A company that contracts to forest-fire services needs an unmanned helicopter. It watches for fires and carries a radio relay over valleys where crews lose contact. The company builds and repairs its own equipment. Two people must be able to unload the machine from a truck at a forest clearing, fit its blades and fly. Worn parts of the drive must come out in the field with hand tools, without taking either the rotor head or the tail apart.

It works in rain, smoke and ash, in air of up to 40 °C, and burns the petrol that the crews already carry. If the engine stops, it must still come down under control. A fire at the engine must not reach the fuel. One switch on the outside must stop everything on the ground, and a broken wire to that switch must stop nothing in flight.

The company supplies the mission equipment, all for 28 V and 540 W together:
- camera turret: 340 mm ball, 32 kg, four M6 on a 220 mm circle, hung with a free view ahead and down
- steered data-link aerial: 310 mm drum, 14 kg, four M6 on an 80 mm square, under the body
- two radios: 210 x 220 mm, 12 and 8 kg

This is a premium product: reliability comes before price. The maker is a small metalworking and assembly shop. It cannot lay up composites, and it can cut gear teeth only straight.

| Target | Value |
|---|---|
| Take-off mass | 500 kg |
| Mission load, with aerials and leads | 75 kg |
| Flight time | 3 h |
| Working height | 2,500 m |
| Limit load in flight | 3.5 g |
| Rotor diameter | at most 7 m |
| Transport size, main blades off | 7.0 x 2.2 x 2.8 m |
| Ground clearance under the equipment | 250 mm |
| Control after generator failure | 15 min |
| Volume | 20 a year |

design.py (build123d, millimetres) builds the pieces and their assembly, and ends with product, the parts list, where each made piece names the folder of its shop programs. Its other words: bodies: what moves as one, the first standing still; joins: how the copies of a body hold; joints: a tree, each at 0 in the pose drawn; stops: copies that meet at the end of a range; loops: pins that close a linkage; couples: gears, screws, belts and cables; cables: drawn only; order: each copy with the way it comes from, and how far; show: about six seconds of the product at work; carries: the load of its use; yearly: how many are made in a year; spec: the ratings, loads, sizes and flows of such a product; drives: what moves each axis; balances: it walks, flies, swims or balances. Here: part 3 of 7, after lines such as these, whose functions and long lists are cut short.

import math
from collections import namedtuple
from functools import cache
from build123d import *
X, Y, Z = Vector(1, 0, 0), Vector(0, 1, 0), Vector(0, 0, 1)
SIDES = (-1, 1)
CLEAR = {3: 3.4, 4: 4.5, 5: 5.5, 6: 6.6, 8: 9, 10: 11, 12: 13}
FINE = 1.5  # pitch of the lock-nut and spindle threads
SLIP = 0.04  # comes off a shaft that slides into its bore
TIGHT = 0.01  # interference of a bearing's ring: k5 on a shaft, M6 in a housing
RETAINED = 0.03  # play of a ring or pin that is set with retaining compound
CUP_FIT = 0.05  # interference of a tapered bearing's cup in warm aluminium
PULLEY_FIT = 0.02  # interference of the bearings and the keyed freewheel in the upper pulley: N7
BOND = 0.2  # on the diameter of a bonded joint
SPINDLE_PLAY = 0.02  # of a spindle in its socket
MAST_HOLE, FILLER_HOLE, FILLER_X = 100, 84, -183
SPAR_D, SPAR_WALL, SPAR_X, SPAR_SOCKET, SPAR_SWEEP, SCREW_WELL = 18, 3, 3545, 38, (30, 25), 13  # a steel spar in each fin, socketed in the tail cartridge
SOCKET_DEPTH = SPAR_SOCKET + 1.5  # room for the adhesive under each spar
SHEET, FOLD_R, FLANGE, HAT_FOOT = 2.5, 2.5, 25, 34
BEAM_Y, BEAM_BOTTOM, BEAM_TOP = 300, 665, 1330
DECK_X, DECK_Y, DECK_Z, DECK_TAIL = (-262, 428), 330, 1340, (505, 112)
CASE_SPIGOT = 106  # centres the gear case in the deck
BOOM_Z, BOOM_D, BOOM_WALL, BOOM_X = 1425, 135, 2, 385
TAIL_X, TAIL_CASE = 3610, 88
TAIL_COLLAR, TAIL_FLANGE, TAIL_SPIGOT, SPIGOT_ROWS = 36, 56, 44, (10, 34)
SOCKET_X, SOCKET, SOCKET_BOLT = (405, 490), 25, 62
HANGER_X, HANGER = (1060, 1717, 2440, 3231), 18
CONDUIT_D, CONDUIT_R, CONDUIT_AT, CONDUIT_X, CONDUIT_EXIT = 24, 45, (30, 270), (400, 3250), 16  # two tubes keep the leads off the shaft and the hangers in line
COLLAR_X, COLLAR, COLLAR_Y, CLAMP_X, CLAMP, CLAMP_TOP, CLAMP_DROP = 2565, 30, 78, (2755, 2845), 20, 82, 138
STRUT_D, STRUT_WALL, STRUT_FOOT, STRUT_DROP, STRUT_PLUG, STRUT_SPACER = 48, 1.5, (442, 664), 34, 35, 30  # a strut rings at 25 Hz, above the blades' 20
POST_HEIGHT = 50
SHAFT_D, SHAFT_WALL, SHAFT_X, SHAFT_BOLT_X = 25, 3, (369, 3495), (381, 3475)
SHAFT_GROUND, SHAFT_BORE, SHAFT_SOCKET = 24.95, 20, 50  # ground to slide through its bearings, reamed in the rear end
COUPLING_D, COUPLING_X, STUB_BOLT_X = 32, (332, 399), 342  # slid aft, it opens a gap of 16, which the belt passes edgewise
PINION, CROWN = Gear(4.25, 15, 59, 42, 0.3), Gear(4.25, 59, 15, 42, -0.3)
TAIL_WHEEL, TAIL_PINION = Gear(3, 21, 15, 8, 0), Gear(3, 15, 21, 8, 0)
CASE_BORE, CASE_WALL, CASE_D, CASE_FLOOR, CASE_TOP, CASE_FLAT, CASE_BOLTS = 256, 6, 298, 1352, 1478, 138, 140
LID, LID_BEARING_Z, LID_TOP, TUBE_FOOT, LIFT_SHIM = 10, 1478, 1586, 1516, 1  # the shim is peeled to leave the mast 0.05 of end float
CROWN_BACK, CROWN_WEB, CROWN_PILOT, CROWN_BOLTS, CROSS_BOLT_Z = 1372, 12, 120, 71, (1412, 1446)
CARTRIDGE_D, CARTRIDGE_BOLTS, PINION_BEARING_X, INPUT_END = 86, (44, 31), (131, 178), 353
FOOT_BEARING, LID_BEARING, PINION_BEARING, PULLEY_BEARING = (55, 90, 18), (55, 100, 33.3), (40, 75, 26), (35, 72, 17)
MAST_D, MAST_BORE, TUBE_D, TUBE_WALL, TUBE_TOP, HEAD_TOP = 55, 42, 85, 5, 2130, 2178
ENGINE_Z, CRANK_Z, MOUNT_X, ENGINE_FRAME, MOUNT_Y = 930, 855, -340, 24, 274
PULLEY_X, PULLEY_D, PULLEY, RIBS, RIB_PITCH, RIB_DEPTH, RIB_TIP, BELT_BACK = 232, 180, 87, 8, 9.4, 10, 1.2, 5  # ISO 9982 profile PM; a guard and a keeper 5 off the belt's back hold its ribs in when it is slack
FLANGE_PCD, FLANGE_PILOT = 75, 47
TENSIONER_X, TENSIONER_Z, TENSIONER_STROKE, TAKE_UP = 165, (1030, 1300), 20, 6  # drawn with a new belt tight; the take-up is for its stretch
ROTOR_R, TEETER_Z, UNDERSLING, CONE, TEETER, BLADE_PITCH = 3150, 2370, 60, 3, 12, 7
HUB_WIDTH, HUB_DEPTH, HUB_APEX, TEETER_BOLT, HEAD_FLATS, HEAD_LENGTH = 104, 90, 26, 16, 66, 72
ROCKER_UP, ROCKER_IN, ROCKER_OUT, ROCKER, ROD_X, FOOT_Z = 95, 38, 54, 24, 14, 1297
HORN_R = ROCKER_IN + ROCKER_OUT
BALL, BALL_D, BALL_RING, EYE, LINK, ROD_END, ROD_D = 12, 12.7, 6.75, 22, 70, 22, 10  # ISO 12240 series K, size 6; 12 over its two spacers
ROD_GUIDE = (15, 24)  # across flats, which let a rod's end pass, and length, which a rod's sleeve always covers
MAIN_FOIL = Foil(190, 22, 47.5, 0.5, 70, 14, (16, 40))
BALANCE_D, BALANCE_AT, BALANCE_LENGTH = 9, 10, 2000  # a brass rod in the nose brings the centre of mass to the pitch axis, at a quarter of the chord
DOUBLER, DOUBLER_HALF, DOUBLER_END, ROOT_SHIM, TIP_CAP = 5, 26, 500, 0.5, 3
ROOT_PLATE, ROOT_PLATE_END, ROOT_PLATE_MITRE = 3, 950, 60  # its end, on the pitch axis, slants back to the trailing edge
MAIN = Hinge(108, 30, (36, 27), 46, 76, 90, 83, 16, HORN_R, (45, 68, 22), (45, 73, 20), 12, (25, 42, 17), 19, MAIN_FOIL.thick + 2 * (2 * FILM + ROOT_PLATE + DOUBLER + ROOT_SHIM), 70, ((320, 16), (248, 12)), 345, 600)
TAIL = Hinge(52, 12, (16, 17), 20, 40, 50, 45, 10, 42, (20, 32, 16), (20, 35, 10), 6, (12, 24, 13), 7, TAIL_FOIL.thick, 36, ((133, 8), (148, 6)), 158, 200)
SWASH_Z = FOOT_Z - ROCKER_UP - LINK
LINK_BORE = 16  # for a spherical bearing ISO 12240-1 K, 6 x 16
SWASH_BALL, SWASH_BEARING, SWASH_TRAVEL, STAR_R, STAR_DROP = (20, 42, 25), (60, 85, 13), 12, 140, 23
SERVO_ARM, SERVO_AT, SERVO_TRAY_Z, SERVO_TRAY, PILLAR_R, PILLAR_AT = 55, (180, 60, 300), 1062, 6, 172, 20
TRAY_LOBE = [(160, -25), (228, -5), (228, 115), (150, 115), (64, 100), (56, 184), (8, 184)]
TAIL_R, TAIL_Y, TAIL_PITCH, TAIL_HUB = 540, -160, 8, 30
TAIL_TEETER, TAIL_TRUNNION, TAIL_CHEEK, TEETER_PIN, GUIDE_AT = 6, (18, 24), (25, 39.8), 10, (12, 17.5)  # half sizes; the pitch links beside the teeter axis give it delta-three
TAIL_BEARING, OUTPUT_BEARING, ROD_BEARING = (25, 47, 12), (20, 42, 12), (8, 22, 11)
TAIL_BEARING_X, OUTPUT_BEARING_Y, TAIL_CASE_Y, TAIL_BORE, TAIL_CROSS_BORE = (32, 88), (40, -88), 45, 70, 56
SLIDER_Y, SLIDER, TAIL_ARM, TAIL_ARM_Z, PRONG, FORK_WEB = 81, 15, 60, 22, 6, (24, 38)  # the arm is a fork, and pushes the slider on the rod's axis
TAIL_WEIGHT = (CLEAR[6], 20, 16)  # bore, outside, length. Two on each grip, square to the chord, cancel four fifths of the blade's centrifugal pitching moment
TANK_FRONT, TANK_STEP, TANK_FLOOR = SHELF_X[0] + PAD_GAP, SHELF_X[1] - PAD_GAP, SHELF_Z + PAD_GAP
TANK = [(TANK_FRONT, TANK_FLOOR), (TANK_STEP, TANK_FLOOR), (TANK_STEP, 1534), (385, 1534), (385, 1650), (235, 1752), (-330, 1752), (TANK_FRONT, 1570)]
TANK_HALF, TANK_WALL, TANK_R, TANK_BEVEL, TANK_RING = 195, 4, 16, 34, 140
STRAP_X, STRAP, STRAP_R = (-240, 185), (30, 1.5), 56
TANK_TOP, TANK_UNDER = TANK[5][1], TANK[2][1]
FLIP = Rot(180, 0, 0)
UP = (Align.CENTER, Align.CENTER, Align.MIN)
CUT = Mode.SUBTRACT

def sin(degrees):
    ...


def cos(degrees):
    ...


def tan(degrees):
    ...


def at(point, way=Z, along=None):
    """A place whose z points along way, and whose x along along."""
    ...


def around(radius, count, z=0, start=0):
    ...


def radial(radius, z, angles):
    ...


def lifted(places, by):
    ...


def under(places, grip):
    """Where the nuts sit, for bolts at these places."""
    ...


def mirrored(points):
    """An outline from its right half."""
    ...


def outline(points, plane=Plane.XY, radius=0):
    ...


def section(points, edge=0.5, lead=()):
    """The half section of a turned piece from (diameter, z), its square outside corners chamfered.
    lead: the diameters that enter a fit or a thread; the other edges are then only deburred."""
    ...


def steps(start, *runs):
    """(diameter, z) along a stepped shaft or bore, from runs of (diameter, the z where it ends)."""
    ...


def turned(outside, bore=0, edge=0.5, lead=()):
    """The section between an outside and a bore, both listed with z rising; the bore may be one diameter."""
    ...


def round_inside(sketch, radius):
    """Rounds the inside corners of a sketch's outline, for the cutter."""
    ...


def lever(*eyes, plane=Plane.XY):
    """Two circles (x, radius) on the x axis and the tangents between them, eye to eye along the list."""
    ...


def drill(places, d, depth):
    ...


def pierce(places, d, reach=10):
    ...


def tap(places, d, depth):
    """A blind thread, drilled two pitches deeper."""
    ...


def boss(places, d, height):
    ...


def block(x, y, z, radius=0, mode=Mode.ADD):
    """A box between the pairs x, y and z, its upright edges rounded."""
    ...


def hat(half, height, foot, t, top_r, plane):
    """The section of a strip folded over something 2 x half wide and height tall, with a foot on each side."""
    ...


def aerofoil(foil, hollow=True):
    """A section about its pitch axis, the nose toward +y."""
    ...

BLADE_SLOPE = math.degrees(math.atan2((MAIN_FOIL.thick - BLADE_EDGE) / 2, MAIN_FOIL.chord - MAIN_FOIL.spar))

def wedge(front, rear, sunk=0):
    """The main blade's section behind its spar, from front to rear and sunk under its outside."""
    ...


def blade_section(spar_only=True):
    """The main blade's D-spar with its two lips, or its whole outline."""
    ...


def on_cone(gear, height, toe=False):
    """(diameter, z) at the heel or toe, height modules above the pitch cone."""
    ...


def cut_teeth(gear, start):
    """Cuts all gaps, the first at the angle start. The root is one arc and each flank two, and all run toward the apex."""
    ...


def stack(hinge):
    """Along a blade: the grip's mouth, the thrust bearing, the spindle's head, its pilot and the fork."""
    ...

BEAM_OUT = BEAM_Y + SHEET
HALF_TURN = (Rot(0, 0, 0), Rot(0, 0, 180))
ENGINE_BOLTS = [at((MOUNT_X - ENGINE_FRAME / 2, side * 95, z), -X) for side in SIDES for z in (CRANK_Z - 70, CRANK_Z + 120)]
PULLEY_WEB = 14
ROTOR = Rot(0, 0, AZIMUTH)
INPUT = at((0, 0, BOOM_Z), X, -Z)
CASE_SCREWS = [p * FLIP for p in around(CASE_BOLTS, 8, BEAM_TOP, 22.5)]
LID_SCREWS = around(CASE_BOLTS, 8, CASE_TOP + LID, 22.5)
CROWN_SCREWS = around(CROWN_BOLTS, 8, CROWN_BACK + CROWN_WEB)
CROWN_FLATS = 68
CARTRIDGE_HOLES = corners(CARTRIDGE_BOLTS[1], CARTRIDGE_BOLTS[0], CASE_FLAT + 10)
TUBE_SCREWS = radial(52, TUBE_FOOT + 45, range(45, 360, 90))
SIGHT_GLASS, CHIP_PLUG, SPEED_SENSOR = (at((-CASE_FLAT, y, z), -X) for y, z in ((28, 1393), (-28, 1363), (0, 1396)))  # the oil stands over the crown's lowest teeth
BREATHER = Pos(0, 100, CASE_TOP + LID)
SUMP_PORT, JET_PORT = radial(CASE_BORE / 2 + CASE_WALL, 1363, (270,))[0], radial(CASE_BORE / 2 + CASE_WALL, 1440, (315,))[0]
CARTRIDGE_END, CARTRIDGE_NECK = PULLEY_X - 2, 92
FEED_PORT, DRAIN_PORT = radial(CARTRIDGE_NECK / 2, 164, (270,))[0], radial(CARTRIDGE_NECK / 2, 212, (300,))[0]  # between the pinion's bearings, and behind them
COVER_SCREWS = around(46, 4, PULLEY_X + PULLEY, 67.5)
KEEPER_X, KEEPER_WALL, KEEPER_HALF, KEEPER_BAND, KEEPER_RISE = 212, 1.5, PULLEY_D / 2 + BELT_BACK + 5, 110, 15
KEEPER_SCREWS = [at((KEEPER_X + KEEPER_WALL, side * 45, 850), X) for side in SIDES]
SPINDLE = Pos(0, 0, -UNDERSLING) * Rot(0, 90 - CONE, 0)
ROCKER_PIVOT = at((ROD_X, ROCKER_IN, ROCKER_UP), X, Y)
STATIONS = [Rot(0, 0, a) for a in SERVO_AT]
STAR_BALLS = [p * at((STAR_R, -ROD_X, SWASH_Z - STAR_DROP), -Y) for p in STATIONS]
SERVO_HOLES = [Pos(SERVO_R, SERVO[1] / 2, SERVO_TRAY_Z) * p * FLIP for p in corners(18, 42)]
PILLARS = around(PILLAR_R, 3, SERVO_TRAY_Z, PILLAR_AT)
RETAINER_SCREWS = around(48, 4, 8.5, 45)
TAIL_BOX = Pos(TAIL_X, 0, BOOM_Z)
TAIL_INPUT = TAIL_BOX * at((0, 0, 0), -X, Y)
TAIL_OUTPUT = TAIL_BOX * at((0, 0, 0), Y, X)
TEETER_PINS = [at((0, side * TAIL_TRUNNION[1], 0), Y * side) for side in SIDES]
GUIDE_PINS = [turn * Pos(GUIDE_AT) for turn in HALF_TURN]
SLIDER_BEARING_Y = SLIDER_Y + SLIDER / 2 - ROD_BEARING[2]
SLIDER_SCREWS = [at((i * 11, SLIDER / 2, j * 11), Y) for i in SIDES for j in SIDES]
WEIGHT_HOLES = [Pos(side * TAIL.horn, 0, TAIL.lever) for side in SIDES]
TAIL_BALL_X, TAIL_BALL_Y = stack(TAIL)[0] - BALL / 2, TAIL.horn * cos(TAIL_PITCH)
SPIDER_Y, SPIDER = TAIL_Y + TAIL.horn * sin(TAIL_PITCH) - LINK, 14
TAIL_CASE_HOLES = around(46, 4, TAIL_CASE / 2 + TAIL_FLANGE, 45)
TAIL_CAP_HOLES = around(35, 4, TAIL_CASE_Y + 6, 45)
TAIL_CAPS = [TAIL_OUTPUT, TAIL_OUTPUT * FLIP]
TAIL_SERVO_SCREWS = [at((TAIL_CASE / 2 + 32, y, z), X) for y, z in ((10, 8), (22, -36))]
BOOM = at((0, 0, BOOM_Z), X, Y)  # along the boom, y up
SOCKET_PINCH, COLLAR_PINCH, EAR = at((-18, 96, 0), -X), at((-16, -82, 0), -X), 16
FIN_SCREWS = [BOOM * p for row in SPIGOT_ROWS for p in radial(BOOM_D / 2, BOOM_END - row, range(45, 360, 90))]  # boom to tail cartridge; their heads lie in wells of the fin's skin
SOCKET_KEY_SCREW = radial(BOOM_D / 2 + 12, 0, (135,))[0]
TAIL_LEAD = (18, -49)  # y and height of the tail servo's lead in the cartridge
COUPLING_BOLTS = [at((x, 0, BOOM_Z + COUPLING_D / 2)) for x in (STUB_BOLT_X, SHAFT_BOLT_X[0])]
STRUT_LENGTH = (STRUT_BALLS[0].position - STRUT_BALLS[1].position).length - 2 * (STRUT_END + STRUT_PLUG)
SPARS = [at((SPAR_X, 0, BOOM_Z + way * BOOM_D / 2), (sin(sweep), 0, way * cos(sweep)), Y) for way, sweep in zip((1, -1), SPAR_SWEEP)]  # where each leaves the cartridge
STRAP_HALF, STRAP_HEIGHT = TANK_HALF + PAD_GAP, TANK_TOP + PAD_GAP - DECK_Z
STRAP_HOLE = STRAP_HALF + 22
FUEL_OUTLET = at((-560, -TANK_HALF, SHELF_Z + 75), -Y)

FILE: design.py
def clamp_ring(wall, thick, pinch, *pads):
    """A slit ring on the boom, with pads (x0, x1, y0, y1) and a pinch screw through its ears."""
    with BuildSketch() as s:
        Circle(BOOM_D / 2 + wall)
        for x0, x1, y0, y1 in pads:
            with Locations((x0, y0)):
                Rectangle(x1 - x0, y1 - y0, align=Align.MIN)
        round_inside(s, 4.5)
        Circle(BOOM_D / 2, mode=CUT)
        with Locations((0, math.copysign(120, pinch.position.Y))):
            Rectangle(3, 120, mode=CUT)
    extrude(s.sketch, thick / 2, both=True)
    ear = -pinch.position.X
    drill([pinch], CLEAR[8], ear)
    drill([pinch], 8, 2 * ear)


def make_boom_socket():
    base = DECK_Z - BOOM_Z
    with BuildPart() as p:
        clamp_ring(12, SOCKET, SOCKET_PINCH, (-76, 76, base, -10), (-18, 18, 60, 107))
        tap([at((side * SOCKET_BOLT, base, 0), -Y) for side in SIDES], 8, 18)
        drill([SOCKET_KEY_SCREW], 6, 14)
    return p.part


def make_strut_collar():
    with BuildPart() as p:
        clamp_ring(6, COLLAR, COLLAR_PINCH, (-COLLAR_Y, COLLAR_Y, -STRUT_DROP - 16, -STRUT_DROP + 16), (-EAR, EAR, -93, -60), (-14, 14, 60, CLAMP_TOP))
        for side in SIDES:
            drill([at((side * COLLAR_Y, -STRUT_DROP, 0), X * side)], 10, 32)
        drill([at((0, CLAMP_TOP, 0), Y)], 8, 20)
    return p.part


def make_aerial_clamp():
    with BuildPart() as p:
        clamp_ring(5, CLAMP, COLLAR_PINCH, (-EAR, EAR, -93, -60), (-EAR, 0, -CLAMP_DROP, -60), (-14, 14, 60, CLAMP_TOP))
        drill([at((0, CLAMP_TOP, 0), Y)], 8, 20)
        tap([at((-9, -CLAMP_DROP, 0), -Y)], 6, 16)
    return p.part


def make_aerial_post():
    with BuildPart() as p:
        revolve(turned([*steps(-14, (8, -3), (6.2, 0)), (22, 0), (22, POST_HEIGHT - 18), (44, POST_HEIGHT - 5), (104, POST_HEIGHT - 5), (104, POST_HEIGHT)], lead=[8]), Axis.Z)
    return p.part


def make_strut():
    with BuildPart() as p:
        revolve(turned(steps(0, (STRUT_D, STRUT_LENGTH)), STRUT_D - 2 * STRUT_WALL, 0), Axis.Z)
    return p.part


def make_strut_plug():
    spigot = STRUT_D - 2 * STRUT_WALL - BOND
    with BuildPart() as p:
        revolve(turned([(20, 0), (STRUT_D, STRUT_PLUG - 8), (STRUT_D, STRUT_PLUG), *steps(STRUT_PLUG, (spigot, STRUT_PLUG + 20))], lead=[spigot]), Axis.Z)
        tap([FLIP], 10, 22)
    return p.part


def make_spacer(bore, outside, length):
    with BuildPart() as p:
        revolve(turned(steps(0, (outside, length)), bore, 0), Axis.Z)
    return p.part


def lead_in(d, end, way):
    """The cone that leads a rim into the boom, from its end along way."""
    return [(d - 3, end), (d, end + 4 * way)][::way]


def make_hanger():  # turned to suit the measured bore of its boom
    rim, seat = BOOM_D / 2 - BOOM_WALL - 0.1, TAIL_BEARING[1] - TIGHT
    with BuildPart() as p:
        revolve(turned(lead_in(2 * rim, -HANGER / 2, 1) + [(2 * rim, HANGER / 2)], steps(-HANGER / 2, (40, -TAIL_BEARING[2] / 2), (seat, HANGER / 2)), lead=[seat]), Axis.Z)
        pierce(around(CONDUIT_R, 3, 0, CONDUIT_AT[0]), CONDUIT_D + BOND)
        tap(radial(rim, 0, (210, 330)), 5, 12)
        tap(radial(rim, 0, (90,)), 8, 14)
    return p.part


def make_coupling():
    with BuildPart() as p:
        revolve(turned(steps(COUPLING_X[0], (COUPLING_D, COUPLING_X[1])), SHAFT_D + SLIP, lead=[SHAFT_D + SLIP]), Axis.Z)
        pierce([BOOM.inverse() * q for q in COUPLING_BOLTS], 6.1, COUPLING_D + 2)
    return p.part


def make_tail_shaft():
    with BuildPart() as p:
        revolve(turned(steps(SHAFT_X[0], (SHAFT_GROUND, SHAFT_X[1])), SHAFT_D - 2 * SHAFT_WALL, 0), Axis.Z)
        drill([Pos(0, 0, SHAFT_X[1])], SHAFT_BORE, SHAFT_SOCKET)
        pierce([at((0, 0, x), Y) for x in SHAFT_BOLT_X], 6.1, SHAFT_D)
    return p.part


# ---------------------------------------------------------------- Main gearbox and belt drive

def make_gear_case():
    with BuildPart() as p:
        revolve(turned(steps(1323, (CASE_SPIGOT - 0.2, DECK_Z), (CASE_D, CASE_TOP)), steps(1323, (80, 1331), (76, CASE_FLOOR - FOOT_BEARING[2]), (FOOT_BEARING[1] - TIGHT, CASE_FLOOR), (CASE_BORE, CASE_TOP))), Axis.Z)
        with BuildSketch(Plane.XY.offset(1300)) as s:
            Circle(CASE_BORE / 2 + CASE_WALL)
            with PolarLocations(CASE_BOLTS - 5, 8, 22.5):
                Rectangle(40, 22)
            Rectangle(2 * CASE_FLAT, 116)
            fillet([v for v in s.vertices() if abs(Vector(v).length - CASE_BORE / 2 - CASE_WALL) < 1e-6], 10.5)
            Rectangle(2 * CASE_FLAT, CASE_D + 20, mode=Mode.INTERSECT)
        extrude(amount=200, mode=Mode.INTERSECT)
        drill([INPUT * Pos(0, 0, CASE_FLAT)], CARTRIDGE_D, 30)
        tap([INPUT * Pos(0, 0, -10) * q for q in CARTRIDGE_HOLES], 8, 12)
        tap([Pos(0, 0, -LID) * q for q in LID_SCREWS] + [Pos(0, 0, DECK_Z - BEAM_TOP) * q for q in CASE_SCREWS], 8, 17)
        for place, d in ((SIGHT_GLASS, 16), (CHIP_PLUG, 12), (SPEED_SENSOR, 12), (SUMP_PORT, 10), (JET_PORT, 10)):
            drill([place], d, 20)
    return p.part


def make_gear_lid():
    spigot = CASE_BORE - 0.2
    with BuildPart() as p:
        revolve(turned(steps(CASE_TOP - 9, (spigot, CASE_TOP - 6), (CASE_BORE - 4.8, CASE_TOP - 2), (spigot, CASE_TOP), (CASE_D, CASE_TOP + LID), (118, TUBE_FOOT + 4), (104, LID_TOP)),
                       steps(CASE_TOP - 9, (240, LID_BEARING_Z), (LID_BEARING[1] - TIGHT, LID_BEARING_Z + LID_BEARING[2]), (76, TUBE_FOOT), (TUBE_D + BOND, LID_TOP))), Axis.Z)
        drill(LID_SCREWS, CLEAR[8], LID)
        drill([BREATHER], 16, LID)
        drill(TUBE_SCREWS, CLEAR[6], 12)
    return p.part


def make_mast_tube():
    with BuildPart() as p:
        revolve(turned(steps(TUBE_FOOT, (TUBE_D, TUBE_TOP)), TUBE_D - 2 * TUBE_WALL, 0), Axis.Z)
        drill(TUBE_SCREWS, 6, 18)
    return p.part


def make_tube_head():
    spigot, seat = TUBE_D - 2 * TUBE_WALL - BOND, HEAD_TOP - FOOT_BEARING[2]
    with BuildPart() as p:
        revolve(turned([*steps(TUBE_TOP - 45, (spigot, TUBE_TOP)), (TUBE_D + 3, TUBE_TOP), (TUBE_D + 3, TUBE_TOP + 12), (108, seat + 2), (108, HEAD_TOP - 6), (100, HEAD_TOP)],
                       steps(TUBE_TOP - 45, (64, seat - 4), (76, seat), (FOOT_BEARING[1] - TIGHT, HEAD_TOP)), lead=[spigot, FOOT_BEARING[1] - TIGHT]), Axis.Z)
    return p.part


def make_rain_cap():
    with BuildPart() as p:
        revolve(turned([(98, HEAD_TOP + 1), (98, HEAD_TOP + 3), (64, HEAD_TOP + 16)], MAST_D + 0.1), Axis.Z)
    return p.part


def make_mast():  # open at both ends for the push rods; rain runs through
    with BuildPart() as p:
        revolve(turned(steps(FOOT_Z - 25, (MAST_D, TEETER_Z + 25)), MAST_BORE, 0), Axis.Z)
        pierce([at((0, 0, z), Y) for z in (FOOT_Z, TEETER_Z)], TEETER_BOLT + 0.02, MAST_D)
        pierce([at((0, 0, z), Y) for z in CROSS_BOLT_Z], 12.02, MAST_D)
    return p.part


def make_rod_guide():
    """Keeps the push rods' sleeves between its flats and the mast's bore."""
    flats, length = ROD_GUIDE
    with BuildPart() as p:
        Cylinder((MAST_BORE - BOND) / 2, length)
        for side in SIDES:
            block(sorted((side * flats / 2, side * MAST_BORE)), (-MAST_BORE, MAST_BORE), (-length, length), mode=CUT)
    return p.part


def make_crown_hub():
    with BuildPart() as p:
        revolve(turned(steps(CASE_FLOOR, (65, CROWN_BACK - 13), (168, CROWN_BACK), (CROWN_PILOT - SLIP, CROWN_BACK + 8), (76, LID_BEARING_Z - 8), (67, LID_BEARING_Z - LIFT_SHIM)), MAST_D + SLIP,
                       lead=[CROWN_PILOT - SLIP, MAST_D + SLIP]), Axis.Z)
        for side in SIDES:
            block((-40, 40), sorted((side * CROWN_FLATS / 2, side * 50)), (CROSS_BOLT_Z[0] - 16, LID_BEARING_Z), mode=CUT)
        pierce([at((0, 0, z), Y) for z in CROSS_BOLT_Z], 12.02, 50)
        drill([ROTOR.inverse() * q * Pos(0, 0, -CROWN_WEB) for q in CROWN_SCREWS], 10, 13)
    return p.part


def crown_blank():
    back, web = BOOM_Z - CROWN_BACK, BOOM_Z - CROWN_BACK - CROWN_WEB
    toe = on_cone(CROWN, -1.8, True)
    return section([on_cone(CROWN, 1, True), on_cone(CROWN, 1), on_cone(CROWN, -1.8), (232, web + 1), (232, back), (CROWN_PILOT, back), (CROWN_PILOT, web), (162, web), (162, toe[1] + 2), toe])


def make_crown_wheel():
    with BuildPart() as p:
        revolve(crown_blank(), Axis.Z)
        cut_teeth(CROWN, 180 / CROWN.teeth)
        pierce(around(CROWN_BOLTS, 8, BOOM_Z - CROWN_BACK), CLEAR[10], CROWN_WEB)
    return p.part


def keyway(place, length, width, depth):
    with BuildSketch(Plane(place).offset(1)) as s:
        SlotOverall(length, width)
    extrude(s.sketch, -depth - 1, mode=CUT)


PINION_KEY = at((0, PULLEY_BEARING[0] / 2, PULLEY_X + 45), Y, Z)


def pinion_blank():
    root, nut = on_cone(PINION, -1.8), PINION_BEARING_X[1] + PINION_BEARING[2] + 14
    return turned([on_cone(PINION, 1, True), on_cone(PINION, 1), root,
                   *steps(root[1], (49, PINION_BEARING_X[0]), (PINION_BEARING[0] + TIGHT, nut - 15), (PINION_BEARING[0], nut), (38, PULLEY_X + 3),
                          (PULLEY_BEARING[0] + TIGHT, PULLEY_X + PULLEY - 1), (PULLEY_BEARING[0], PULLEY_X + PULLEY + 12.5), (SHAFT_D - SLIP, INPUT_END))])


def make_pinion_shaft():
    with BuildPart() as p:
        revolve(pinion_blank(), Axis.Z)
        cut_teeth(PINION, 0)
        keyway(PINION_KEY, 45, 10, 5)
        pierce([at((0, 0, STUB_BOLT_X), X)], 6.1, 20)
    return p.part


def make_pinion_cartridge():
    (front, rear), (_, seat, width), spigot = PINION_BEARING_X, PINION_BEARING, CARTRIDGE_D - 0.16
    with BuildPart() as p:
        revolve(turned(steps(front - 2, (spigot, front + 1), (CARTRIDGE_D - 3.2, front + 3.8), (spigot, CASE_FLAT), (126, CASE_FLAT + 10), (CARTRIDGE_NECK, CARTRIDGE_END)),
                       steps(front - 2, (seat - CUP_FIT, front + width), (66, rear), (seat - CUP_FIT, CARTRIDGE_END)), lead=[spigot, seat - CUP_FIT]), Axis.Z)
        for side in SIDES:
            block(sorted((side * 47, side * 70)), (-70, 70), (CASE_FLAT, CASE_FLAT + 10), mode=CUT)
        drill(CARTRIDGE_HOLES, CLEAR[8], 10)
        drill([FEED_PORT, DRAIN_PORT], 10, 16)
    return p.part


FREEWHEEL_TURN = Rot(0, 0, 22.5)  # of its outer key, between two lightening holes
FREEWHEEL_KEY = FREEWHEEL_TURN * at((0, PULLEY_BEARING[1] / 2 - 2.5, PULLEY_X + 45), Y, Z)


def freewheel_keyway(inner, outer):
    """For a key DIN 6885 8 x 7."""
    return FREEWHEEL_TURN * outline([(-4, inner), (4, inner), (4, outer), (-4, outer)])


PULLEY_KEYWAY = (0, PULLEY_BEARING[1] / 2 + 4.7)
RIB_Z = [PULLEY_X + PULLEY / 2 + RIB_PITCH * (k - (RIBS - 1) / 2) for k in range(RIBS)]


def ribs(depth, lift=0):
    """(diameter, z) along the grooves, down to depth."""
    half = lambda down: RIB_TIP / 2 + (RIB_DEPTH - down) * tan(20)
    return [(PULLEY_D - 2 * down, z + side * half(down)) for z in RIB_Z for side, down in ((-1, -lift), (-1, depth), (1, depth), (1, -lift))]


def pulley_rim():
    return [(PULLEY_D, PULLEY_X), *ribs(RIB_DEPTH), (PULLEY_D, PULLEY_X + PULLEY)]


def make_upper_pulley():
    with BuildPart() as p:
        revolve(turned(pulley_rim(), steps(PULLEY_X, (60, PULLEY_X + 3), (PULLEY_BEARING[1] - PULLEY_FIT, PULLEY_X + PULLEY))), Axis.Z)
        pierce(around(60, 8, PULLEY_X), 30, PULLEY)
        extrude(freewheel_keyway(*PULLEY_KEYWAY), PULLEY_X + PULLEY, dir=Z, mode=CUT)
        tap(COVER_SCREWS, 4, 11)
    return p.part


def make_pulley_cover():
    """Shuts the bearings and the freewheel into the upper pulley."""
    with BuildPart() as p:
        with BuildSketch(Plane.XY.offset(PULLEY_X + PULLEY)):
            Circle(52)
            Circle(31, mode=CUT)
        extrude(amount=3)
        pierce(COVER_SCREWS, CLEAR[4])
    return p.part


def keeper_outline(r):
    """Round the lower half of the pulley, and a little way up the belt."""
    with BuildSketch(Plane.YZ.offset(KEEPER_X)) as s:
        with BuildLine():
            ThreePointArc((-r, ENGINE_Z), (0, ENGINE_Z - r), (r, ENGINE_Z))
            Polyline((r, ENGINE_Z), (r, ENGINE_Z + KEEPER_RISE), (-r, ENGINE_Z + KEEPER_RISE), (-r, ENGINE_Z))
        make_face()
    return s.sketch


def make_belt_keeper():
    """On the engine; it carries the band, and shields the belt from the exhaust."""
    with BuildPart() as p:
        extrude(keeper_outline(KEEPER_HALF + KEEPER_WALL), KEEPER_WALL, dir=X)
        block((KEEPER_X, KEEPER_X + KEEPER_WALL), (-26, 26), (ENGINE_Z - 28, ENGINE_Z + KEEPER_RISE), mode=CUT)
        pierce(KEEPER_SCREWS, CLEAR[6])
    return p.part


def make_keeper_band():
    with BuildPart() as p:
        for r, mode in ((KEEPER_HALF + KEEPER_WALL, Mode.ADD), (KEEPER_HALF, CUT)):
            extrude(Pos(KEEPER_WALL, 0, 0) * keeper_outline(r), KEEPER_BAND, dir=X, mode=mode)
    return p.part


def make_lower_pulley():
    with BuildPart() as p:
        revolve(turned(pulley_rim(), steps(PULLEY_X, (FLANGE_PILOT, PULLEY_X + PULLEY_WEB), (146, PULLEY_X + PULLEY))), Axis.Z)
        drill(around(FLANGE_PCD / 2, 6, PULLEY_X + PULLEY_WEB), CLEAR[8], PULLEY_WEB)
    return p.part


def make_engine_frame():
    with BuildPart() as p:
        with BuildSketch(Plane.YZ.offset(MOUNT_X)):
            add(outline(mirrored([(112, CRANK_Z - 88), (MOUNT_Y, ENGINE_Z - 28), (MOUNT_Y, ENGINE_Z + 24), (112, CRANK_Z + 138)]), radius=8))
            with Locations((0, CRANK_Z + 25)):
                RectangleRounded(160, 170, 40, mode=CUT)
            for side in SIDES:
                add(outline([(side * 112, CRANK_Z - 50), (side * 232, ENGINE_Z), (side * 112, CRANK_Z + 110)], radius=14), mode=CUT)
        extrude(amount=ENGINE_FRAME / 2, both=True)
        drill(ENGINE_BOLTS, CLEAR[10], ENGINE_FRAME)
        tap([at((MOUNT_X, side * MOUNT_Y, ENGINE_Z), Y * side) for side in SIDES], 14, 30)
    return p.part


def hex_head(z, height, across):
    with BuildSketch(Plane.XY.offset(z)) as s:
        Circle(across)
        RegularPolygon(across / 2, 6, major_radius=False, mode=CUT)
    extrude(s.sketch, height, mode=CUT)


def make_trunnion():
    shank = BEAM_OUT + 6 - MOUNT_Y
    with BuildPart() as p:
        revolve(turned(steps(-26, (14, -4), (11, 0), (22 - SLIP, shank), (34, shank + 3), (22, shank + 13)), lead=[14, 22 - SLIP]), Axis.Z)
        hex_head(shank + 3, 10, 19)
    return p.part


def make_clevis():
    drop = BEAM_TOP - TENSIONER_Z[1]
    with BuildPart() as p:
        extrude(outline(mirrored([(13, -10), (13, -drop - 14), (22, -drop - 14), (22, -16), (38, -16), (38, 0)]), Plane.YZ), 14, both=True)
        pierce([at((0, 0, -drop), Y)], 10.1, 30)
        drill([Pos(0, side * 30, 0) for side in SIDES], 8, 16)
    return p.part

# ---------------------------------------------------------------- Rotor head and controls

def make_mast_head():
    """Takes the teeter bolt and carries two rockers; a second one hangs at the mast's foot."""
    half, top, lug = ROD_X + ROCKER / 2 + 10, HEAD_LENGTH - 22, 11
    with BuildPart() as p:
        block((-half, half), (-HEAD_FLATS / 2, HEAD_FLATS / 2), (-22, top), 6)
        block((-half, half), (-ROCKER_IN - lug, ROCKER_IN + lug), (top - 18, top))
        for side in SIDES:
            for x in (ROD_X - ROCKER / 2 - 10, ROD_X + ROCKER / 2 + 0.2):
                block(sorted((side * x, side * (x + 9.8))), sorted((side * (ROCKER_IN - lug), side * (ROCKER_IN + lug))), (top, ROCKER_UP + lug))
        drill([Pos(0, 0, -22) * FLIP], MAST_D + SLIP, 22 + 25)
        drill([Pos(0, 0, top)], 46, top)
        pierce([at((0, 0, 0), Y)], TEETER_BOLT + 0.02, HEAD_FLATS)
        pivots = [turn * ROCKER_PIVOT * Pos(0, 0, ROCKER / 2 + 10) for turn in HALF_TURN]
        drill(pivots, 8.02, 12)
        drill(pivots, 6, ROCKER + 20)
    return p.part


def set_screw(hinge):
    """On a spindle: the top of the screw that locks it in its socket, its thread and its length."""
    d, length = (8, 12) if hinge is MAIN else (5, 5)
    return at(((hinge.inboard[0] - SPINDLE_PLAY) / 2 + length, 0, hinge.face - hinge.socket / 2), X), d, length


def spindle_seats(hinge, spindles):
    """The plain socket takes a spindle's bending, and the thread behind it only its pull."""
    place, d, length = set_screw(hinge)
    drill(lifted(spindles, hinge.face), hinge.inboard[0], hinge.socket)
    drill(lifted(spindles, hinge.face), hinge.stud[0], hinge.socket + hinge.stud[1] + 8)
    pierce([q * place for q in spindles], d, length + 2)


def make_hub():
    end = lambda u: (SPINDLE * Pos(u, 0, MAIN.face)).position
    shoulder, foot = end(-35), end((HUB_DEPTH + end(0).Z) / cos(CONE))
    touch = math.degrees(math.atan2(shoulder.Z, shoulder.X) + math.acos(HUB_APEX / shoulder.length))
    apex = (HUB_APEX * cos(touch), HUB_APEX * sin(touch))
    slot = MAST_D / 2 / cos(TEETER) + HUB_DEPTH * tan(TEETER) + 0.05  # its ends meet the mast as the teeter stops
    with BuildPart() as p:
        with BuildSketch(Plane.XZ):
            with BuildLine():
                Polyline(*mirrored([apex, (shoulder.X, shoulder.Z), (foot.X, foot.Z)]))
                ThreePointArc(apex, (0, HUB_APEX), (-apex[0], apex[1]))
            make_face()
        extrude(amount=HUB_WIDTH / 2, both=True)
        extrude(outline(mirrored([(60, -HUB_WIDTH / 2), (MAIN.face + 6, -35), (MAIN.face + 6, 35), (60, HUB_WIDTH / 2)])), 100, both=True, mode=Mode.INTERSECT)
        block((-slot, slot), (-HEAD_FLATS / 2 - 1.5, HEAD_FLATS / 2 + 1.5), (-100, 100), 10.5, CUT)
        pierce([at((0, 0, 0), Y)], 20, HUB_WIDTH)
        spindle_seats(MAIN, [turn * SPINDLE for turn in HALF_TURN])
    return p.part


def make_teeter_bolt():
    half = HUB_WIDTH / 2 + 0.2
    with BuildPart() as p:
        revolve(turned(steps(-half - 18, (12, -half - 3), (9.4, -half), (TEETER_BOLT - 0.02, half), (24, half + 9)), edge=0.3), Axis.Z)
        hex_head(half, 9, 19)
    return p.part


def spindle_root(hinge):
    return hinge.face - hinge.socket - hinge.stud[1]


def make_spindle(hinge):
    _, _, head, pilot, _ = stack(hinge)
    d, shank, stud, shoulder = hinge.thrust[1] - 5, hinge.inboard[0], hinge.stud[0], hinge.face - hinge.socket
    with BuildPart() as p:
        revolve(turned(steps(spindle_root(hinge), (stud, shoulder - 3), (stud - 2.2, shoulder), (shank - SPINDLE_PLAY, hinge.face + 1), (shank + TIGHT, head), (d, pilot),
                             (hinge.outboard[0] + 3, pilot + 1), (hinge.outboard[0] + TIGHT, pilot + 1 + hinge.outboard[2])), lead=[stud, shank - SPINDLE_PLAY, hinge.outboard[0] + TIGHT]), Axis.Z)
        for side in SIDES:
            block(sorted((side * (60 if hinge is MAIN else 27) / 2, side * d)), (-d, d), (head, pilot), mode=CUT)
    return p.part


def make_grip_nut(hinge):
    mouth, thrust, *_ = stack(hinge)
    (bore, seat, width), root = hinge.inboard, hinge.thread - 2.2
    with BuildPart() as p:
        revolve(turned(steps(mouth - 5, (hinge.barrel + 2, mouth), (root, mouth + 3), (hinge.thread, mouth + hinge.nut * 0.6), (root, thrust)),
                       steps(mouth - 5, (seat + RETAINED, mouth - 5 + width), (bore + 0.36 * (seat - bore) + 0.6, thrust)), lead=[hinge.thread, seat + RETAINED]), Axis.Z)
        for side in SIDES:
            block(sorted((side * (hinge.flats / 2 + 1), side * 50)), (-50, 50), (mouth - 5, mouth), mode=CUT)
    return p.part


def nipple_seat(hinge):
    return at((0, -hinge.barrel / 2, stack(hinge)[2]), -Y)


def make_grip(hinge):
    mouth, _, _, pilot, fork = stack(hinge)
    chamber, floor = hinge.thread - FINE, pilot + 1 + hinge.outboard[2]
    with BuildPart() as p:
        revolve(section([*steps(mouth, (hinge.barrel - 2 - SLIP, mouth + hinge.lever), (hinge.barrel, hinge.end - 8)), (hinge.barrel - 12, hinge.end), (0, hinge.end), (0, floor + 2),
                         *steps(mouth, (hinge.thread, mouth + hinge.nut * 0.6 + 2), (chamber, pilot + 1), (hinge.outboard[1] + RETAINED, floor), (hinge.outboard[1] - 5, floor + 2))[::-1]]), Axis.Z)
        for side in SIDES:
            block(sorted((side * (hinge.flats - 0.1) / 2, side * 50)), (-50, 50), (mouth, mouth + hinge.lever), mode=CUT)
            block(sorted((side * hinge.across / 2, side * 50)), (-50, 50), (fork, hinge.end), mode=CUT)
        block((-hinge.gap / 2 - 0.03, hinge.gap / 2 + 0.03), (-50, 50), (fork, hinge.end), mode=CUT)
        for z, d in hinge.bolts:
            pierce([at((0, 0, z), X)], d + 0.1, hinge.barrel)
        drill([nipple_seat(hinge)], 6, 9)
    return p.part


def make_pitch_lever(hinge):
    thread, ring = 16 if hinge is MAIN else 6, hinge.barrel / 2 + 6
    with BuildPart() as p:
        with BuildSketch() as s:
            add(lever((0, ring), (hinge.horn, thread + 1)), rotation=90)
            if hinge is TAIL:
                add(lever((-hinge.horn, TAIL_WEIGHT[1] / 2), (0, ring), (hinge.horn, TAIL_WEIGHT[1] / 2)))
                round_inside(s, 10)
        extrude(amount=hinge.lever)
        with BuildSketch() as s:
            Circle(hinge.barrel / 2 - 1 + 0.05)
            Rectangle(hinge.flats + 0.1, 100, mode=Mode.INTERSECT)
            fillet(s.vertices(), 4)
        extrude(amount=hinge.lever, mode=CUT)
        pierce([Pos(0, hinge.horn, 0), *WEIGHT_HOLES * (hinge is TAIL)], thread, hinge.lever)
    return p.part


def make_horn_post():
    start, mouth = ROD_X + BALL / 2, stack(MAIN)[0]
    with BuildPart() as p:
        revolve(turned([(9, start), (20, start + 14), (30, mouth - 12), (30, mouth), *steps(mouth, (13, mouth + 3), (16, mouth + MAIN.lever))], lead=[16]), Axis.Z)
        tap([Pos(0, 0, start) * FLIP], 6, 15)
        for side in SIDES:
            block(sorted((side * 13.5, side * 20)), (-20, 20), (start, mouth), mode=CUT)
    return p.part


def blade_span(hinge):
    return stack(hinge)[4] + 2, round((ROTOR_R / cos(CONE) if hinge is MAIN else TAIL_R) - TIP_CAP)


def bolt_holes(hinge):
    for z, d in hinge.bolts:
        pierce([at((0, 0, z), X)], d + 0.1, hinge.gap)


def make_blade(hinge, foil):
    root, tip = blade_span(hinge)
    with BuildPart() as p:
        extrude(Pos(0, 0, root) * (blade_section() if hinge is MAIN else aerofoil(foil)), tip - root, dir=Z)
        bolt_holes(hinge)
    return p.part


def make_root_filler(hinge, foil):  # makes the spar solid where it is bolted
    thick, wide = foil.filler
    with BuildPart() as p:
        block((-thick / 2, thick / 2), (-wide / 2, wide / 2), (blade_span(hinge)[0], hinge.filler))
        bolt_holes(hinge)
    return p.part


SKIN_WIDTH = 120
BLADE_SKINS = [at((side * (MAIN_FOIL.thick - (MAIN_FOIL.chord - MAIN_FOIL.spar) * tan(BLADE_SLOPE)) / 2, MAIN_FOIL.axis - (MAIN_FOIL.spar + MAIN_FOIL.chord) / 2, 0),
                  (-side * cos(BLADE_SLOPE), sin(BLADE_SLOPE), 0), Z) for side in SIDES]


def make_blade_skin():
    with BuildPart() as p:
        block(blade_span(MAIN), (-SKIN_WIDTH / 2, SKIN_WIDTH / 2), (0, MAIN_FOIL.wall))
    return p.part


def make_blade_wedge(sizes):
    """The foam core or the trailing-edge strip"""
    root, tip = blade_span(MAIN)
    with BuildPart() as p:
        extrude(Pos(0, 0, root) * wedge(*sizes), tip - root, dir=Z)
    return p.part


def make_balance_rod():
    with BuildPart() as p:
        Cylinder(BALANCE_D / 2, BALANCE_LENGTH, align=UP)
    return p.part


def make_tip_cap(foil):
    with BuildPart() as p:
        extrude(blade_section(False) if foil is MAIN_FOIL else aerofoil(foil, False), TIP_CAP, dir=Z)
    return p.part


def root_plate_section(side):
    """On the spar's land, and down the slope of the skin."""
    kink = MAIN_FOIL.spar - MAIN_FOIL.axis
    y, z = kink + SKIN_WIDTH * cos(BLADE_SLOPE), -SKIN_WIDTH * sin(BLADE_SLOPE)
    points = [(-DOUBLER_HALF, 0), (kink, 0), (y, z), (y + ROOT_PLATE * sin(BLADE_SLOPE), z + ROOT_PLATE * cos(BLADE_SLOPE)), (kink + ROOT_PLATE * tan(BLADE_SLOPE / 2), ROOT_PLATE), (-DOUBLER_HALF, ROOT_PLATE)]
    with BuildSketch() as s:
        add(outline([(side * u, v) for u, v in points]))
        chamfer(s.vertices().sort_by(Axis.X)[::side][-1], 2)
    return s.sketch


def make_root_plate(side):
    """Ties the skin and the trailing edge to the bolts: x along the span, z away from the blade."""
    with BuildPart() as p:
        extrude(Plane.YZ.offset(blade_span(MAIN)[0]) * root_plate_section(side), ROOT_PLATE_END, dir=X)
        split(bisect_by=Plane((ROOT_PLATE_END, 0, 0), z_dir=(-cos(ROOT_PLATE_MITRE), -side * sin(ROOT_PLATE_MITRE), 0)))
        for x, d in MAIN.bolts:
            pierce([Pos(x, 0)], d + 0.1)
    return p.part


def root_pad(tail, thick):
    """A pad on the blade's root, from its corners beyond the fork."""
    half = [(blade_span(MAIN)[0], DOUBLER_HALF), (MAIN.end, DOUBLER_HALF), *tail]
    with BuildSketch() as s:
        add(outline([*((u, -v) for u, v in half), *half[::-1]], radius=6))
        for z, d in MAIN.bolts:
            with Locations((z, 0)):
                Circle(d / 2 + 0.05, mode=CUT)
    extrude(s.sketch, thick / 2, both=True)


def make_doubler():
    with BuildPart() as p:
        root_pad([(DOUBLER_END, 12)], DOUBLER)
    return p.part


def make_root_shim():  # chosen in steps of 0.05 to suit the bonded root
    with BuildPart() as p:
        root_pad([], ROOT_SHIM)
    return p.part


def fork_end(x, way):
    """The slot for a ball at x on a lever, and the holes for its screw."""
    with BuildSketch(Plane.XZ) as s:
        with Locations((x + way * 4, 0)):
            RectangleRounded(44, BALL, 4.5)
    extrude(s.sketch, 20, both=True, mode=CUT)
    drill([Pos(x, 0, ROCKER / 2)], 6.05, ROCKER / 2)
    drill([Pos(x, 0, 0)], 6, ROCKER / 2)


def make_rocker():
    with BuildPart() as p:
        extrude(lever((-ROCKER_IN, 8), (0, 12), (ROCKER_OUT, 8)), ROCKER / 2, both=True)
        fork_end(-ROCKER_IN, -1)
        fork_end(ROCKER_OUT, 1)
        pierce([Pos()], 12, ROCKER)
    return p.part


def make_rod(length):
    with BuildPart() as p:
        revolve(turned(steps(0, (ROD_D, length)), 5, 0), Axis.Z)
        drill([FLIP, Pos(0, 0, length)], 6, 18)
    return p.part


def make_link():
    with BuildPart() as p:
        with BuildSketch() as s:
            with Locations((0, 0), (LINK, 0)):
                Circle(EYE / 2)
            with Locations((LINK / 2, 0)):
                Rectangle(LINK, 10)
            fillet([v for v in s.vertices() if abs(abs(v.Y) - 5) < 1e-6], 8)
            with Locations((0, 0), (LINK, 0)):
                Circle((LINK_BORE + RETAINED) / 2, mode=CUT)
        extrude(amount=3, both=True)
    return p.part


def make_fixed_ring():
    (_, ball, _), (seat, _, width), bottom = SWASH_BALL, SWASH_BEARING, -STAR_DROP - 7
    with BuildPart() as p:
        with BuildSketch(Plane.XY.offset(bottom)) as s:
            Circle(40)
            with PolarLocations(0, 3, SERVO_AT[0]):
                Polygon((0, -20), (STAR_R - 20, -8), (STAR_R + 9, -8), (STAR_R + 9, 8), (STAR_R - 20, 8), (0, 20), align=None)
            fillet([v for v in s.vertices() if abs(Vector(v).length - 40) < 1e-6], 12)
        extrude(amount=14)
        revolve(turned(steps(bottom + 14, (67, -width / 2), (seat + TIGHT, width / 2 + 15))), Axis.Z)
        drill([Pos(0, 0, 28)], 37, 30)
        drill([Pos(0, 0, 8)], ball + RETAINED, 50)
        pierce([Pos(0, 0, -SWASH_Z) * q for q in STAR_BALLS], 6, 25)
    return p.part


def make_turning_ring():
    _, seat, width = SWASH_BEARING
    with BuildPart() as p:
        with BuildSketch(Plane.XY.offset(-width / 2 - 3)) as s:
            Circle(54)
            Polygon(*mirrored([(8, -HORN_R - 9), (8, -HORN_R + 18), (20, 0), (8, HORN_R - 18), (8, HORN_R + 9)]), align=None)
            fillet([v for v in s.vertices() if abs(Vector(v).length - 54) < 1e-6], 12)
            Circle(seat / 2 - 4, mode=CUT)
        extrude(amount=width + 3)
        drill([Pos(0, 0, width / 2)], seat - TIGHT, width)
        drill([Pos(0, 0, -2) * q for q in RETAINER_SCREWS], 4, width + 3)
        pierce([at((0, side * HORN_R, 0), X) for side in SIDES], 6)
    return p.part


def make_retainer():
    with BuildPart() as p:
        with BuildSketch():
            Circle(54)
            Circle(SWASH_BEARING[1] / 2 - 2, mode=CUT)
            with PolarLocations(48, 4, 45):
                Circle(CLEAR[4] / 2, mode=CUT)
        extrude(amount=2)
    return p.part


POST_STOPS = [SWASH_Z + side * (SWASH_BALL[2] / 2 + SWASH_TRAVEL) for side in SIDES]


def make_guide_post():
    z = SERVO_TRAY_Z
    with BuildPart() as p:
        revolve(turned([*steps(z - 22, (12, z - 3), (9.4, z), (44, z + 6)), (30, z + 6), (24, POST_STOPS[0] - 10), (24, POST_STOPS[0]),
                        *steps(POST_STOPS[0], (SWASH_BALL[0] - SLIP, POST_STOPS[1]))], lead=[12, SWASH_BALL[0] - SLIP]), Axis.Z)
        tap([Pos(0, 0, POST_STOPS[1])], 8, 16)
    return p.part


def make_servo_tray():
    with BuildPart() as p:
        with BuildSketch(Plane.XY.offset(SERVO_TRAY_Z - SERVO_TRAY)) as s:
            Polygon(*((u * cos(a) - v * sin(a), u * sin(a) + v * cos(a)) for a in sorted(SERVO_AT) for u, v in TRAY_LOBE), align=None)
            fillet(s.vertices(), 8)
        extrude(amount=SERVO_TRAY)
        pierce([Pos(0, 0, SERVO_TRAY_Z)], 12.1)
        pierce(PILLARS, CLEAR[8])
        pierce([q * hole for q in STATIONS for hole in SERVO_HOLES], CLEAR[6])
    return p.part


def make_pillar():
    length = BEAM_TOP - SERVO_TRAY_Z
    with BuildPart() as p:
        boss([Pos()], 22, length)
        tap([FLIP, Pos(0, 0, length)], 8, 21)
    return p.part


def hexagon(across):
    with BuildSketch() as s:
        RegularPolygon(across / 2, 6, major_radius=False)
    return s.sketch


def make_servo_arm():
    with BuildPart() as p:
        extrude(lever((0, 15), (SERVO_ARM, 8)), ROCKER / 2, both=True)
        fork_end(SERVO_ARM, 1)
        extrude(hexagon(14), ROCKER, both=True, mode=CUT)
    return p.part


# ---------------------------------------------------------------- Tail gearbox, packed with grease between sealed bearings, and tail rotor

def make_tail_case():
    half = TAIL_CASE / 2
    local = TAIL_BOX.inverse()
    with BuildPart() as p:
        Box(TAIL_CASE, 2 * TAIL_CASE_Y, TAIL_CASE)
        chamfer(p.edges().filter_by(Axis.X), 4)
        pierce([local * TAIL_OUTPUT], TAIL_CROSS_BORE, TAIL_CASE)
        drill([local * TAIL_INPUT * Pos(0, 0, half)], TAIL_BORE, half - 8)
        tap([local * TAIL_INPUT * q * Pos(0, 0, -TAIL_FLANGE) for q in TAIL_CASE_HOLES], 6, 16)
        tap([local * cap * q * Pos(0, 0, -6) for cap in TAIL_CAPS for q in TAIL_CAP_HOLES], 5, 9)
        tap([q * Pos(0, 0, -32) for q in TAIL_SERVO_SCREWS], 5, 9)
    return p.part


CARTRIDGE_WINDOWS, CARTRIDGE_LEAD = around(47, 2, TAIL_CASE / 2 + TAIL_FLANGE), Pos(TAIL_LEAD[0], -TAIL_LEAD[1], TAIL_CASE / 2 + TAIL_FLANGE)


def make_tail_cartridge():  # its spigot turned to suit the measured bore of its boom
    half, rim, (_, seat, width) = TAIL_CASE / 2, BOOM_D / 2 - BOOM_WALL - 0.1, TAIL_BEARING
    start, collar, local = TAIL_BEARING_X[0] - 2, half + TAIL_COLLAR, TAIL_INPUT.inverse()
    with BuildPart() as p:
        revolve(turned([*steps(start, (TAIL_BORE - SLIP, half), (BOOM_D, collar)), (2 * rim, collar), *lead_in(2 * rim, collar + TAIL_SPIGOT, -1)],
                       steps(start, (seat - TIGHT, TAIL_BEARING_X[0] + width), (40, TAIL_BEARING_X[1]), (seat - TIGHT, half + TAIL_FLANGE), (116, collar + TAIL_SPIGOT))), Axis.Z)
        for places, d in ((TAIL_CASE_HOLES, CLEAR[6]), (CARTRIDGE_WINDOWS, 21), ([CARTRIDGE_LEAD], 10)):
            drill(places, d, TAIL_FLANGE)
        tap([local * q * Pos(0, 0, rim - BOOM_D / 2) for q in FIN_SCREWS], 6, 12)
        sockets, radius = [local * q for q in SPARS], (SPAR_D + 0.1) / 2
        pierce(sockets, 2 * radius, SOCKET_DEPTH)
        with Locations(*under(sockets, SOCKET_DEPTH)):
            Cone(radius, 0, radius / tan(59), align=UP, mode=CUT)
    return p.part


def make_tail_cap(side):
    seat, bearing = OUTPUT_BEARING[1], OUTPUT_BEARING_Y[0] + OUTPUT_BEARING[2] if side > 0 else OUTPUT_BEARING[2] - OUTPUT_BEARING_Y[1]
    with BuildPart() as p:
        revolve(turned(steps(TAIL_CASE_Y - 6, (TAIL_CROSS_BORE - SLIP, TAIL_CASE_Y), (84, TAIL_CASE_Y + 6), (52, bearing + 5)), steps(TAIL_CASE_Y - 6, (seat - TIGHT, bearing), (30, bearing + 5)),
                       lead=[TAIL_CROSS_BORE - SLIP, seat - TIGHT]), Axis.Z)
        drill(TAIL_CAP_HOLES, CLEAR[5], 6)
    return p.part


def tail_wheel_blank():
    toe, root = on_cone(TAIL_WHEEL, -1.8, True), on_cone(TAIL_WHEEL, -1.8)
    nut = TAIL_BEARING_X[1] + TAIL_BEARING[2] + 12
    return section([(0, toe[1]), toe, on_cone(TAIL_WHEEL, 1, True), on_cone(TAIL_WHEEL, 1), root, (root[0], root[1] + 2),
                    *steps(root[1] + 2, (31, TAIL_BEARING_X[0]), (TAIL_BEARING[0] + TIGHT, nut - 13), (TAIL_BEARING[0], nut), (SHAFT_BORE - SLIP, nut + 50)), (0, nut + 50)])


def make_tail_wheel():
    with BuildPart() as p:
        revolve(tail_wheel_blank(), Axis.Z)
        cut_teeth(TAIL_WHEEL, 0)
        pierce([at((0, 0, TAIL_X - SHAFT_BOLT_X[1]), Y)], 6.1, 20)
    return p.part


TAIL_KEY = at((-OUTPUT_BEARING[0] / 2, 0, TAIL_Y), -X, Z)
TAIL_SHAFT_END = TAIL_Y - TAIL_HUB / 2 - 12


def rotor_shaft_blank():
    toe, root, (d, _, width) = on_cone(TAIL_PINION, 1, True), on_cone(TAIL_PINION, -1.8), OUTPUT_BEARING
    return turned([*steps(TAIL_SHAFT_END, (d, OUTPUT_BEARING_Y[1] - width), (d + TIGHT, OUTPUT_BEARING_Y[1]), (22.5, toe[1])), toe, on_cone(TAIL_PINION, 1), root, (root[0], root[1] + 2),
                   *steps(root[1] + 2, (26, OUTPUT_BEARING_Y[0]), (d + TIGHT, OUTPUT_BEARING_Y[0] + width))], ROD_D + 0.2)


def make_tail_rotor_shaft():
    with BuildPart() as p:
        revolve(rotor_shaft_blank(), Axis.Z)
        cut_teeth(TAIL_PINION, 180 / TAIL_PINION.teeth)
        keyway(TAIL_KEY, 22, 6, 2.5)
    return p.part


TAIL_KEYWAY = [(-13.7, -3), (0, -3), (0, 3), (-13.7, 3)]


def make_tail_trunnion():  # keyed to the shaft; the hub teeters on its two pins
    with BuildPart() as p:
        with BuildSketch():
            RectangleRounded(*(2 * half for half in TAIL_TRUNNION), 5)
            add(outline(TAIL_KEYWAY), mode=CUT)
        extrude(amount=TAIL_HUB / 2, both=True)
        pierce([Pos()], OUTPUT_BEARING[0] + 0.02, TAIL_HUB)
        pierce(GUIDE_PINS, 6.1, TAIL_HUB)
        drill(TEETER_PINS, 8, TAIL_TRUNNION[1])
    return p.part


TAIL_HUB_SPINDLES = [turn * Rot(0, 90, 0) for turn in HALF_TURN]


def make_tail_hub():
    inner, outer = TAIL_CHEEK
    slot = TAIL_TRUNNION[0] * cos(TAIL_TEETER) + TAIL_HUB / 2 * sin(TAIL_TEETER) + 0.03  # its ends meet the trunnion as the teeter stops
    with BuildPart() as p:
        extrude(outline(mirrored([(20, -outer), (TAIL.face, -18), (TAIL.face, 18), (20, outer)]), radius=4), TAIL_HUB / 2, both=True)
        block((-slot, slot), (-inner, inner), (-TAIL_HUB, TAIL_HUB), 5.2, CUT)
        pierce([at((0, 0, 0), Y)], TEETER_PIN + 2, outer)
        spindle_seats(TAIL, TAIL_HUB_SPINDLES)
    return p.part


def make_spider():
    tip = TAIL_BALL_X - BALL / 2
    half = [(tip, TAIL_BALL_Y - 22), (tip, TAIL_BALL_Y + 8), (tip - 16, TAIL_BALL_Y + 8), (-10, 28)]
    with BuildPart() as p:
        extrude(outline([*half, *((-u, -v) for u, v in half)], radius=3.5), SPIDER / 2, both=True)
        pierce([Pos()], 8.05, SPIDER)
        pierce(GUIDE_PINS, 6 + RETAINED, SPIDER)
        tap([turn * at((tip, TAIL_BALL_Y, 0), X) for turn in HALF_TURN], 6, 15)
    return p.part


def make_pitch_rod():
    left, right = SPIDER_Y + SPIDER / 2, SLIDER_BEARING_Y
    with BuildPart() as p:
        revolve(turned(steps(left - SPIDER - 11, (8, left), (ROD_D, right), (ROD_BEARING[0] + TIGHT / 2, right + ROD_BEARING[2] + 11))), Axis.Z)
    return p.part


def make_slider():
    top = TAIL_ARM_Z - 0.2
    with BuildPart() as p:
        extrude(outline([(-15, -top), (15, -top), (15, top), (-15, top)], Plane.XZ, 4), SLIDER / 2, both=True)
        drill([at((0, SLIDER / 2, 0), Y)], ROD_BEARING[1] - TIGHT, ROD_BEARING[2])
        pierce([at((0, 0, 0), Y)], 17)
        pierce([Pos()], 6 + RETAINED, top)
        drill(SLIDER_SCREWS, 3, SLIDER)
    return p.part


def make_slider_plate():  # shuts the bearing in
    with BuildPart() as p:
        with BuildSketch():
            RectangleRounded(30, 30, 4)
            Circle(9.5, mode=CUT)
        extrude(amount=2)
        pierce([Pos(q.position.X, q.position.Z) for q in SLIDER_SCREWS], CLEAR[3])
    return p.part


def make_tail_arm():
    """A fork: its upper prong sits on the servo's shaft, and a web carries the lower one."""
    (back, throat), gap = FORK_WEB, 2 * TAIL_ARM_Z
    side = [(-15, 0), (back, 0), (back, -gap - PRONG), (TAIL_ARM + 15, -gap - PRONG), (TAIL_ARM + 15, -gap), (throat, -gap), (throat, 0), (TAIL_ARM + 15, 0), (TAIL_ARM + 15, PRONG), (-15, PRONG)]
    with BuildPart() as p:
        extrude(lever((0, 10), (TAIL_ARM + 2, 7.5), plane=Plane.XY.offset(PRONG)), gap + 2 * PRONG, dir=-Z)
        with BuildSketch(Plane.XZ) as s:
            Polygon(*side, align=None)
            round_inside(s, 3.2)
        extrude(amount=15, both=True, mode=Mode.INTERSECT)
        extrude(hexagon(9), PRONG, mode=CUT)
        keyway(Pos(TAIL_ARM + 0.75, 0, PRONG), 8.6, 6.06, gap + 2 * PRONG)
    return p.part


# ---------------------------------------------------------------- Fuel, exhaust and avionics

def tank_body(wall=0):
    """With wall, the room inside it. Its shoulders are bevelled to clear the hump, and the mast passes through a tunnel."""
    less = 2 * wall * (1 - cos(45))
    with BuildPart() as p:
        with BuildSketch(Plane.XZ) as s:
            Polygon(*TANK, align=None)
            fillet(s.vertices().sort_by_distance((TANK_STEP, TANK_UNDER))[0], TANK_R)
            if wall:
                offset(amount=-wall, kind=Kind.INTERSECTION)
        extrude(amount=TANK_HALF - wall, both=True)
        chamfer([e for f in p.faces().filter_by(Axis.Y) for e in f.edges()], TANK_BEVEL - less)
        fillet([e for e in p.edges() for a, b in [[f.normal_at(e @ 0.5) for f in p.faces() if e in f.edges()]] if a.get_angle(b) > 1], TANK_R - wall)
        pierce([Pos(0, 0, TANK_TOP)], TANK_RING + 2 * wall, 300)
        chamfer(p.edges(Select.LAST).filter_by(GeomType.CIRCLE), 12 - less)
        boss([Pos(FILLER_X, 0, TANK_TOP - wall)], 76 - 2 * wall, 24)
        rim, root = p.edges(Select.LAST).filter_by(GeomType.CIRCLE).sort_by(Axis.Z)[::-1]
        chamfer(rim, 7 - less)
        chamfer(root, 4 + less)
    return p.part


def make_tank():
    with BuildPart() as p:
        add(tank_body())
        add(tank_body(TANK_WALL), mode=CUT)
        pierce([Pos(FILLER_X, 0, TANK_TOP + 24)], 50, 8)
        pierce([FUEL_OUTLET], 20, 8)
    return p.part


def make_tank_strap():
    with BuildPart() as p:
        extrude(hat(STRAP_HALF, STRAP_HEIGHT, HAT_FOOT, STRAP[1], STRAP_R, Plane.YZ), STRAP[0] / 2, both=True)
        pierce([Pos(0, side * STRAP_HOLE) for side in SIDES], CLEAR[6], 5)
    return p.part
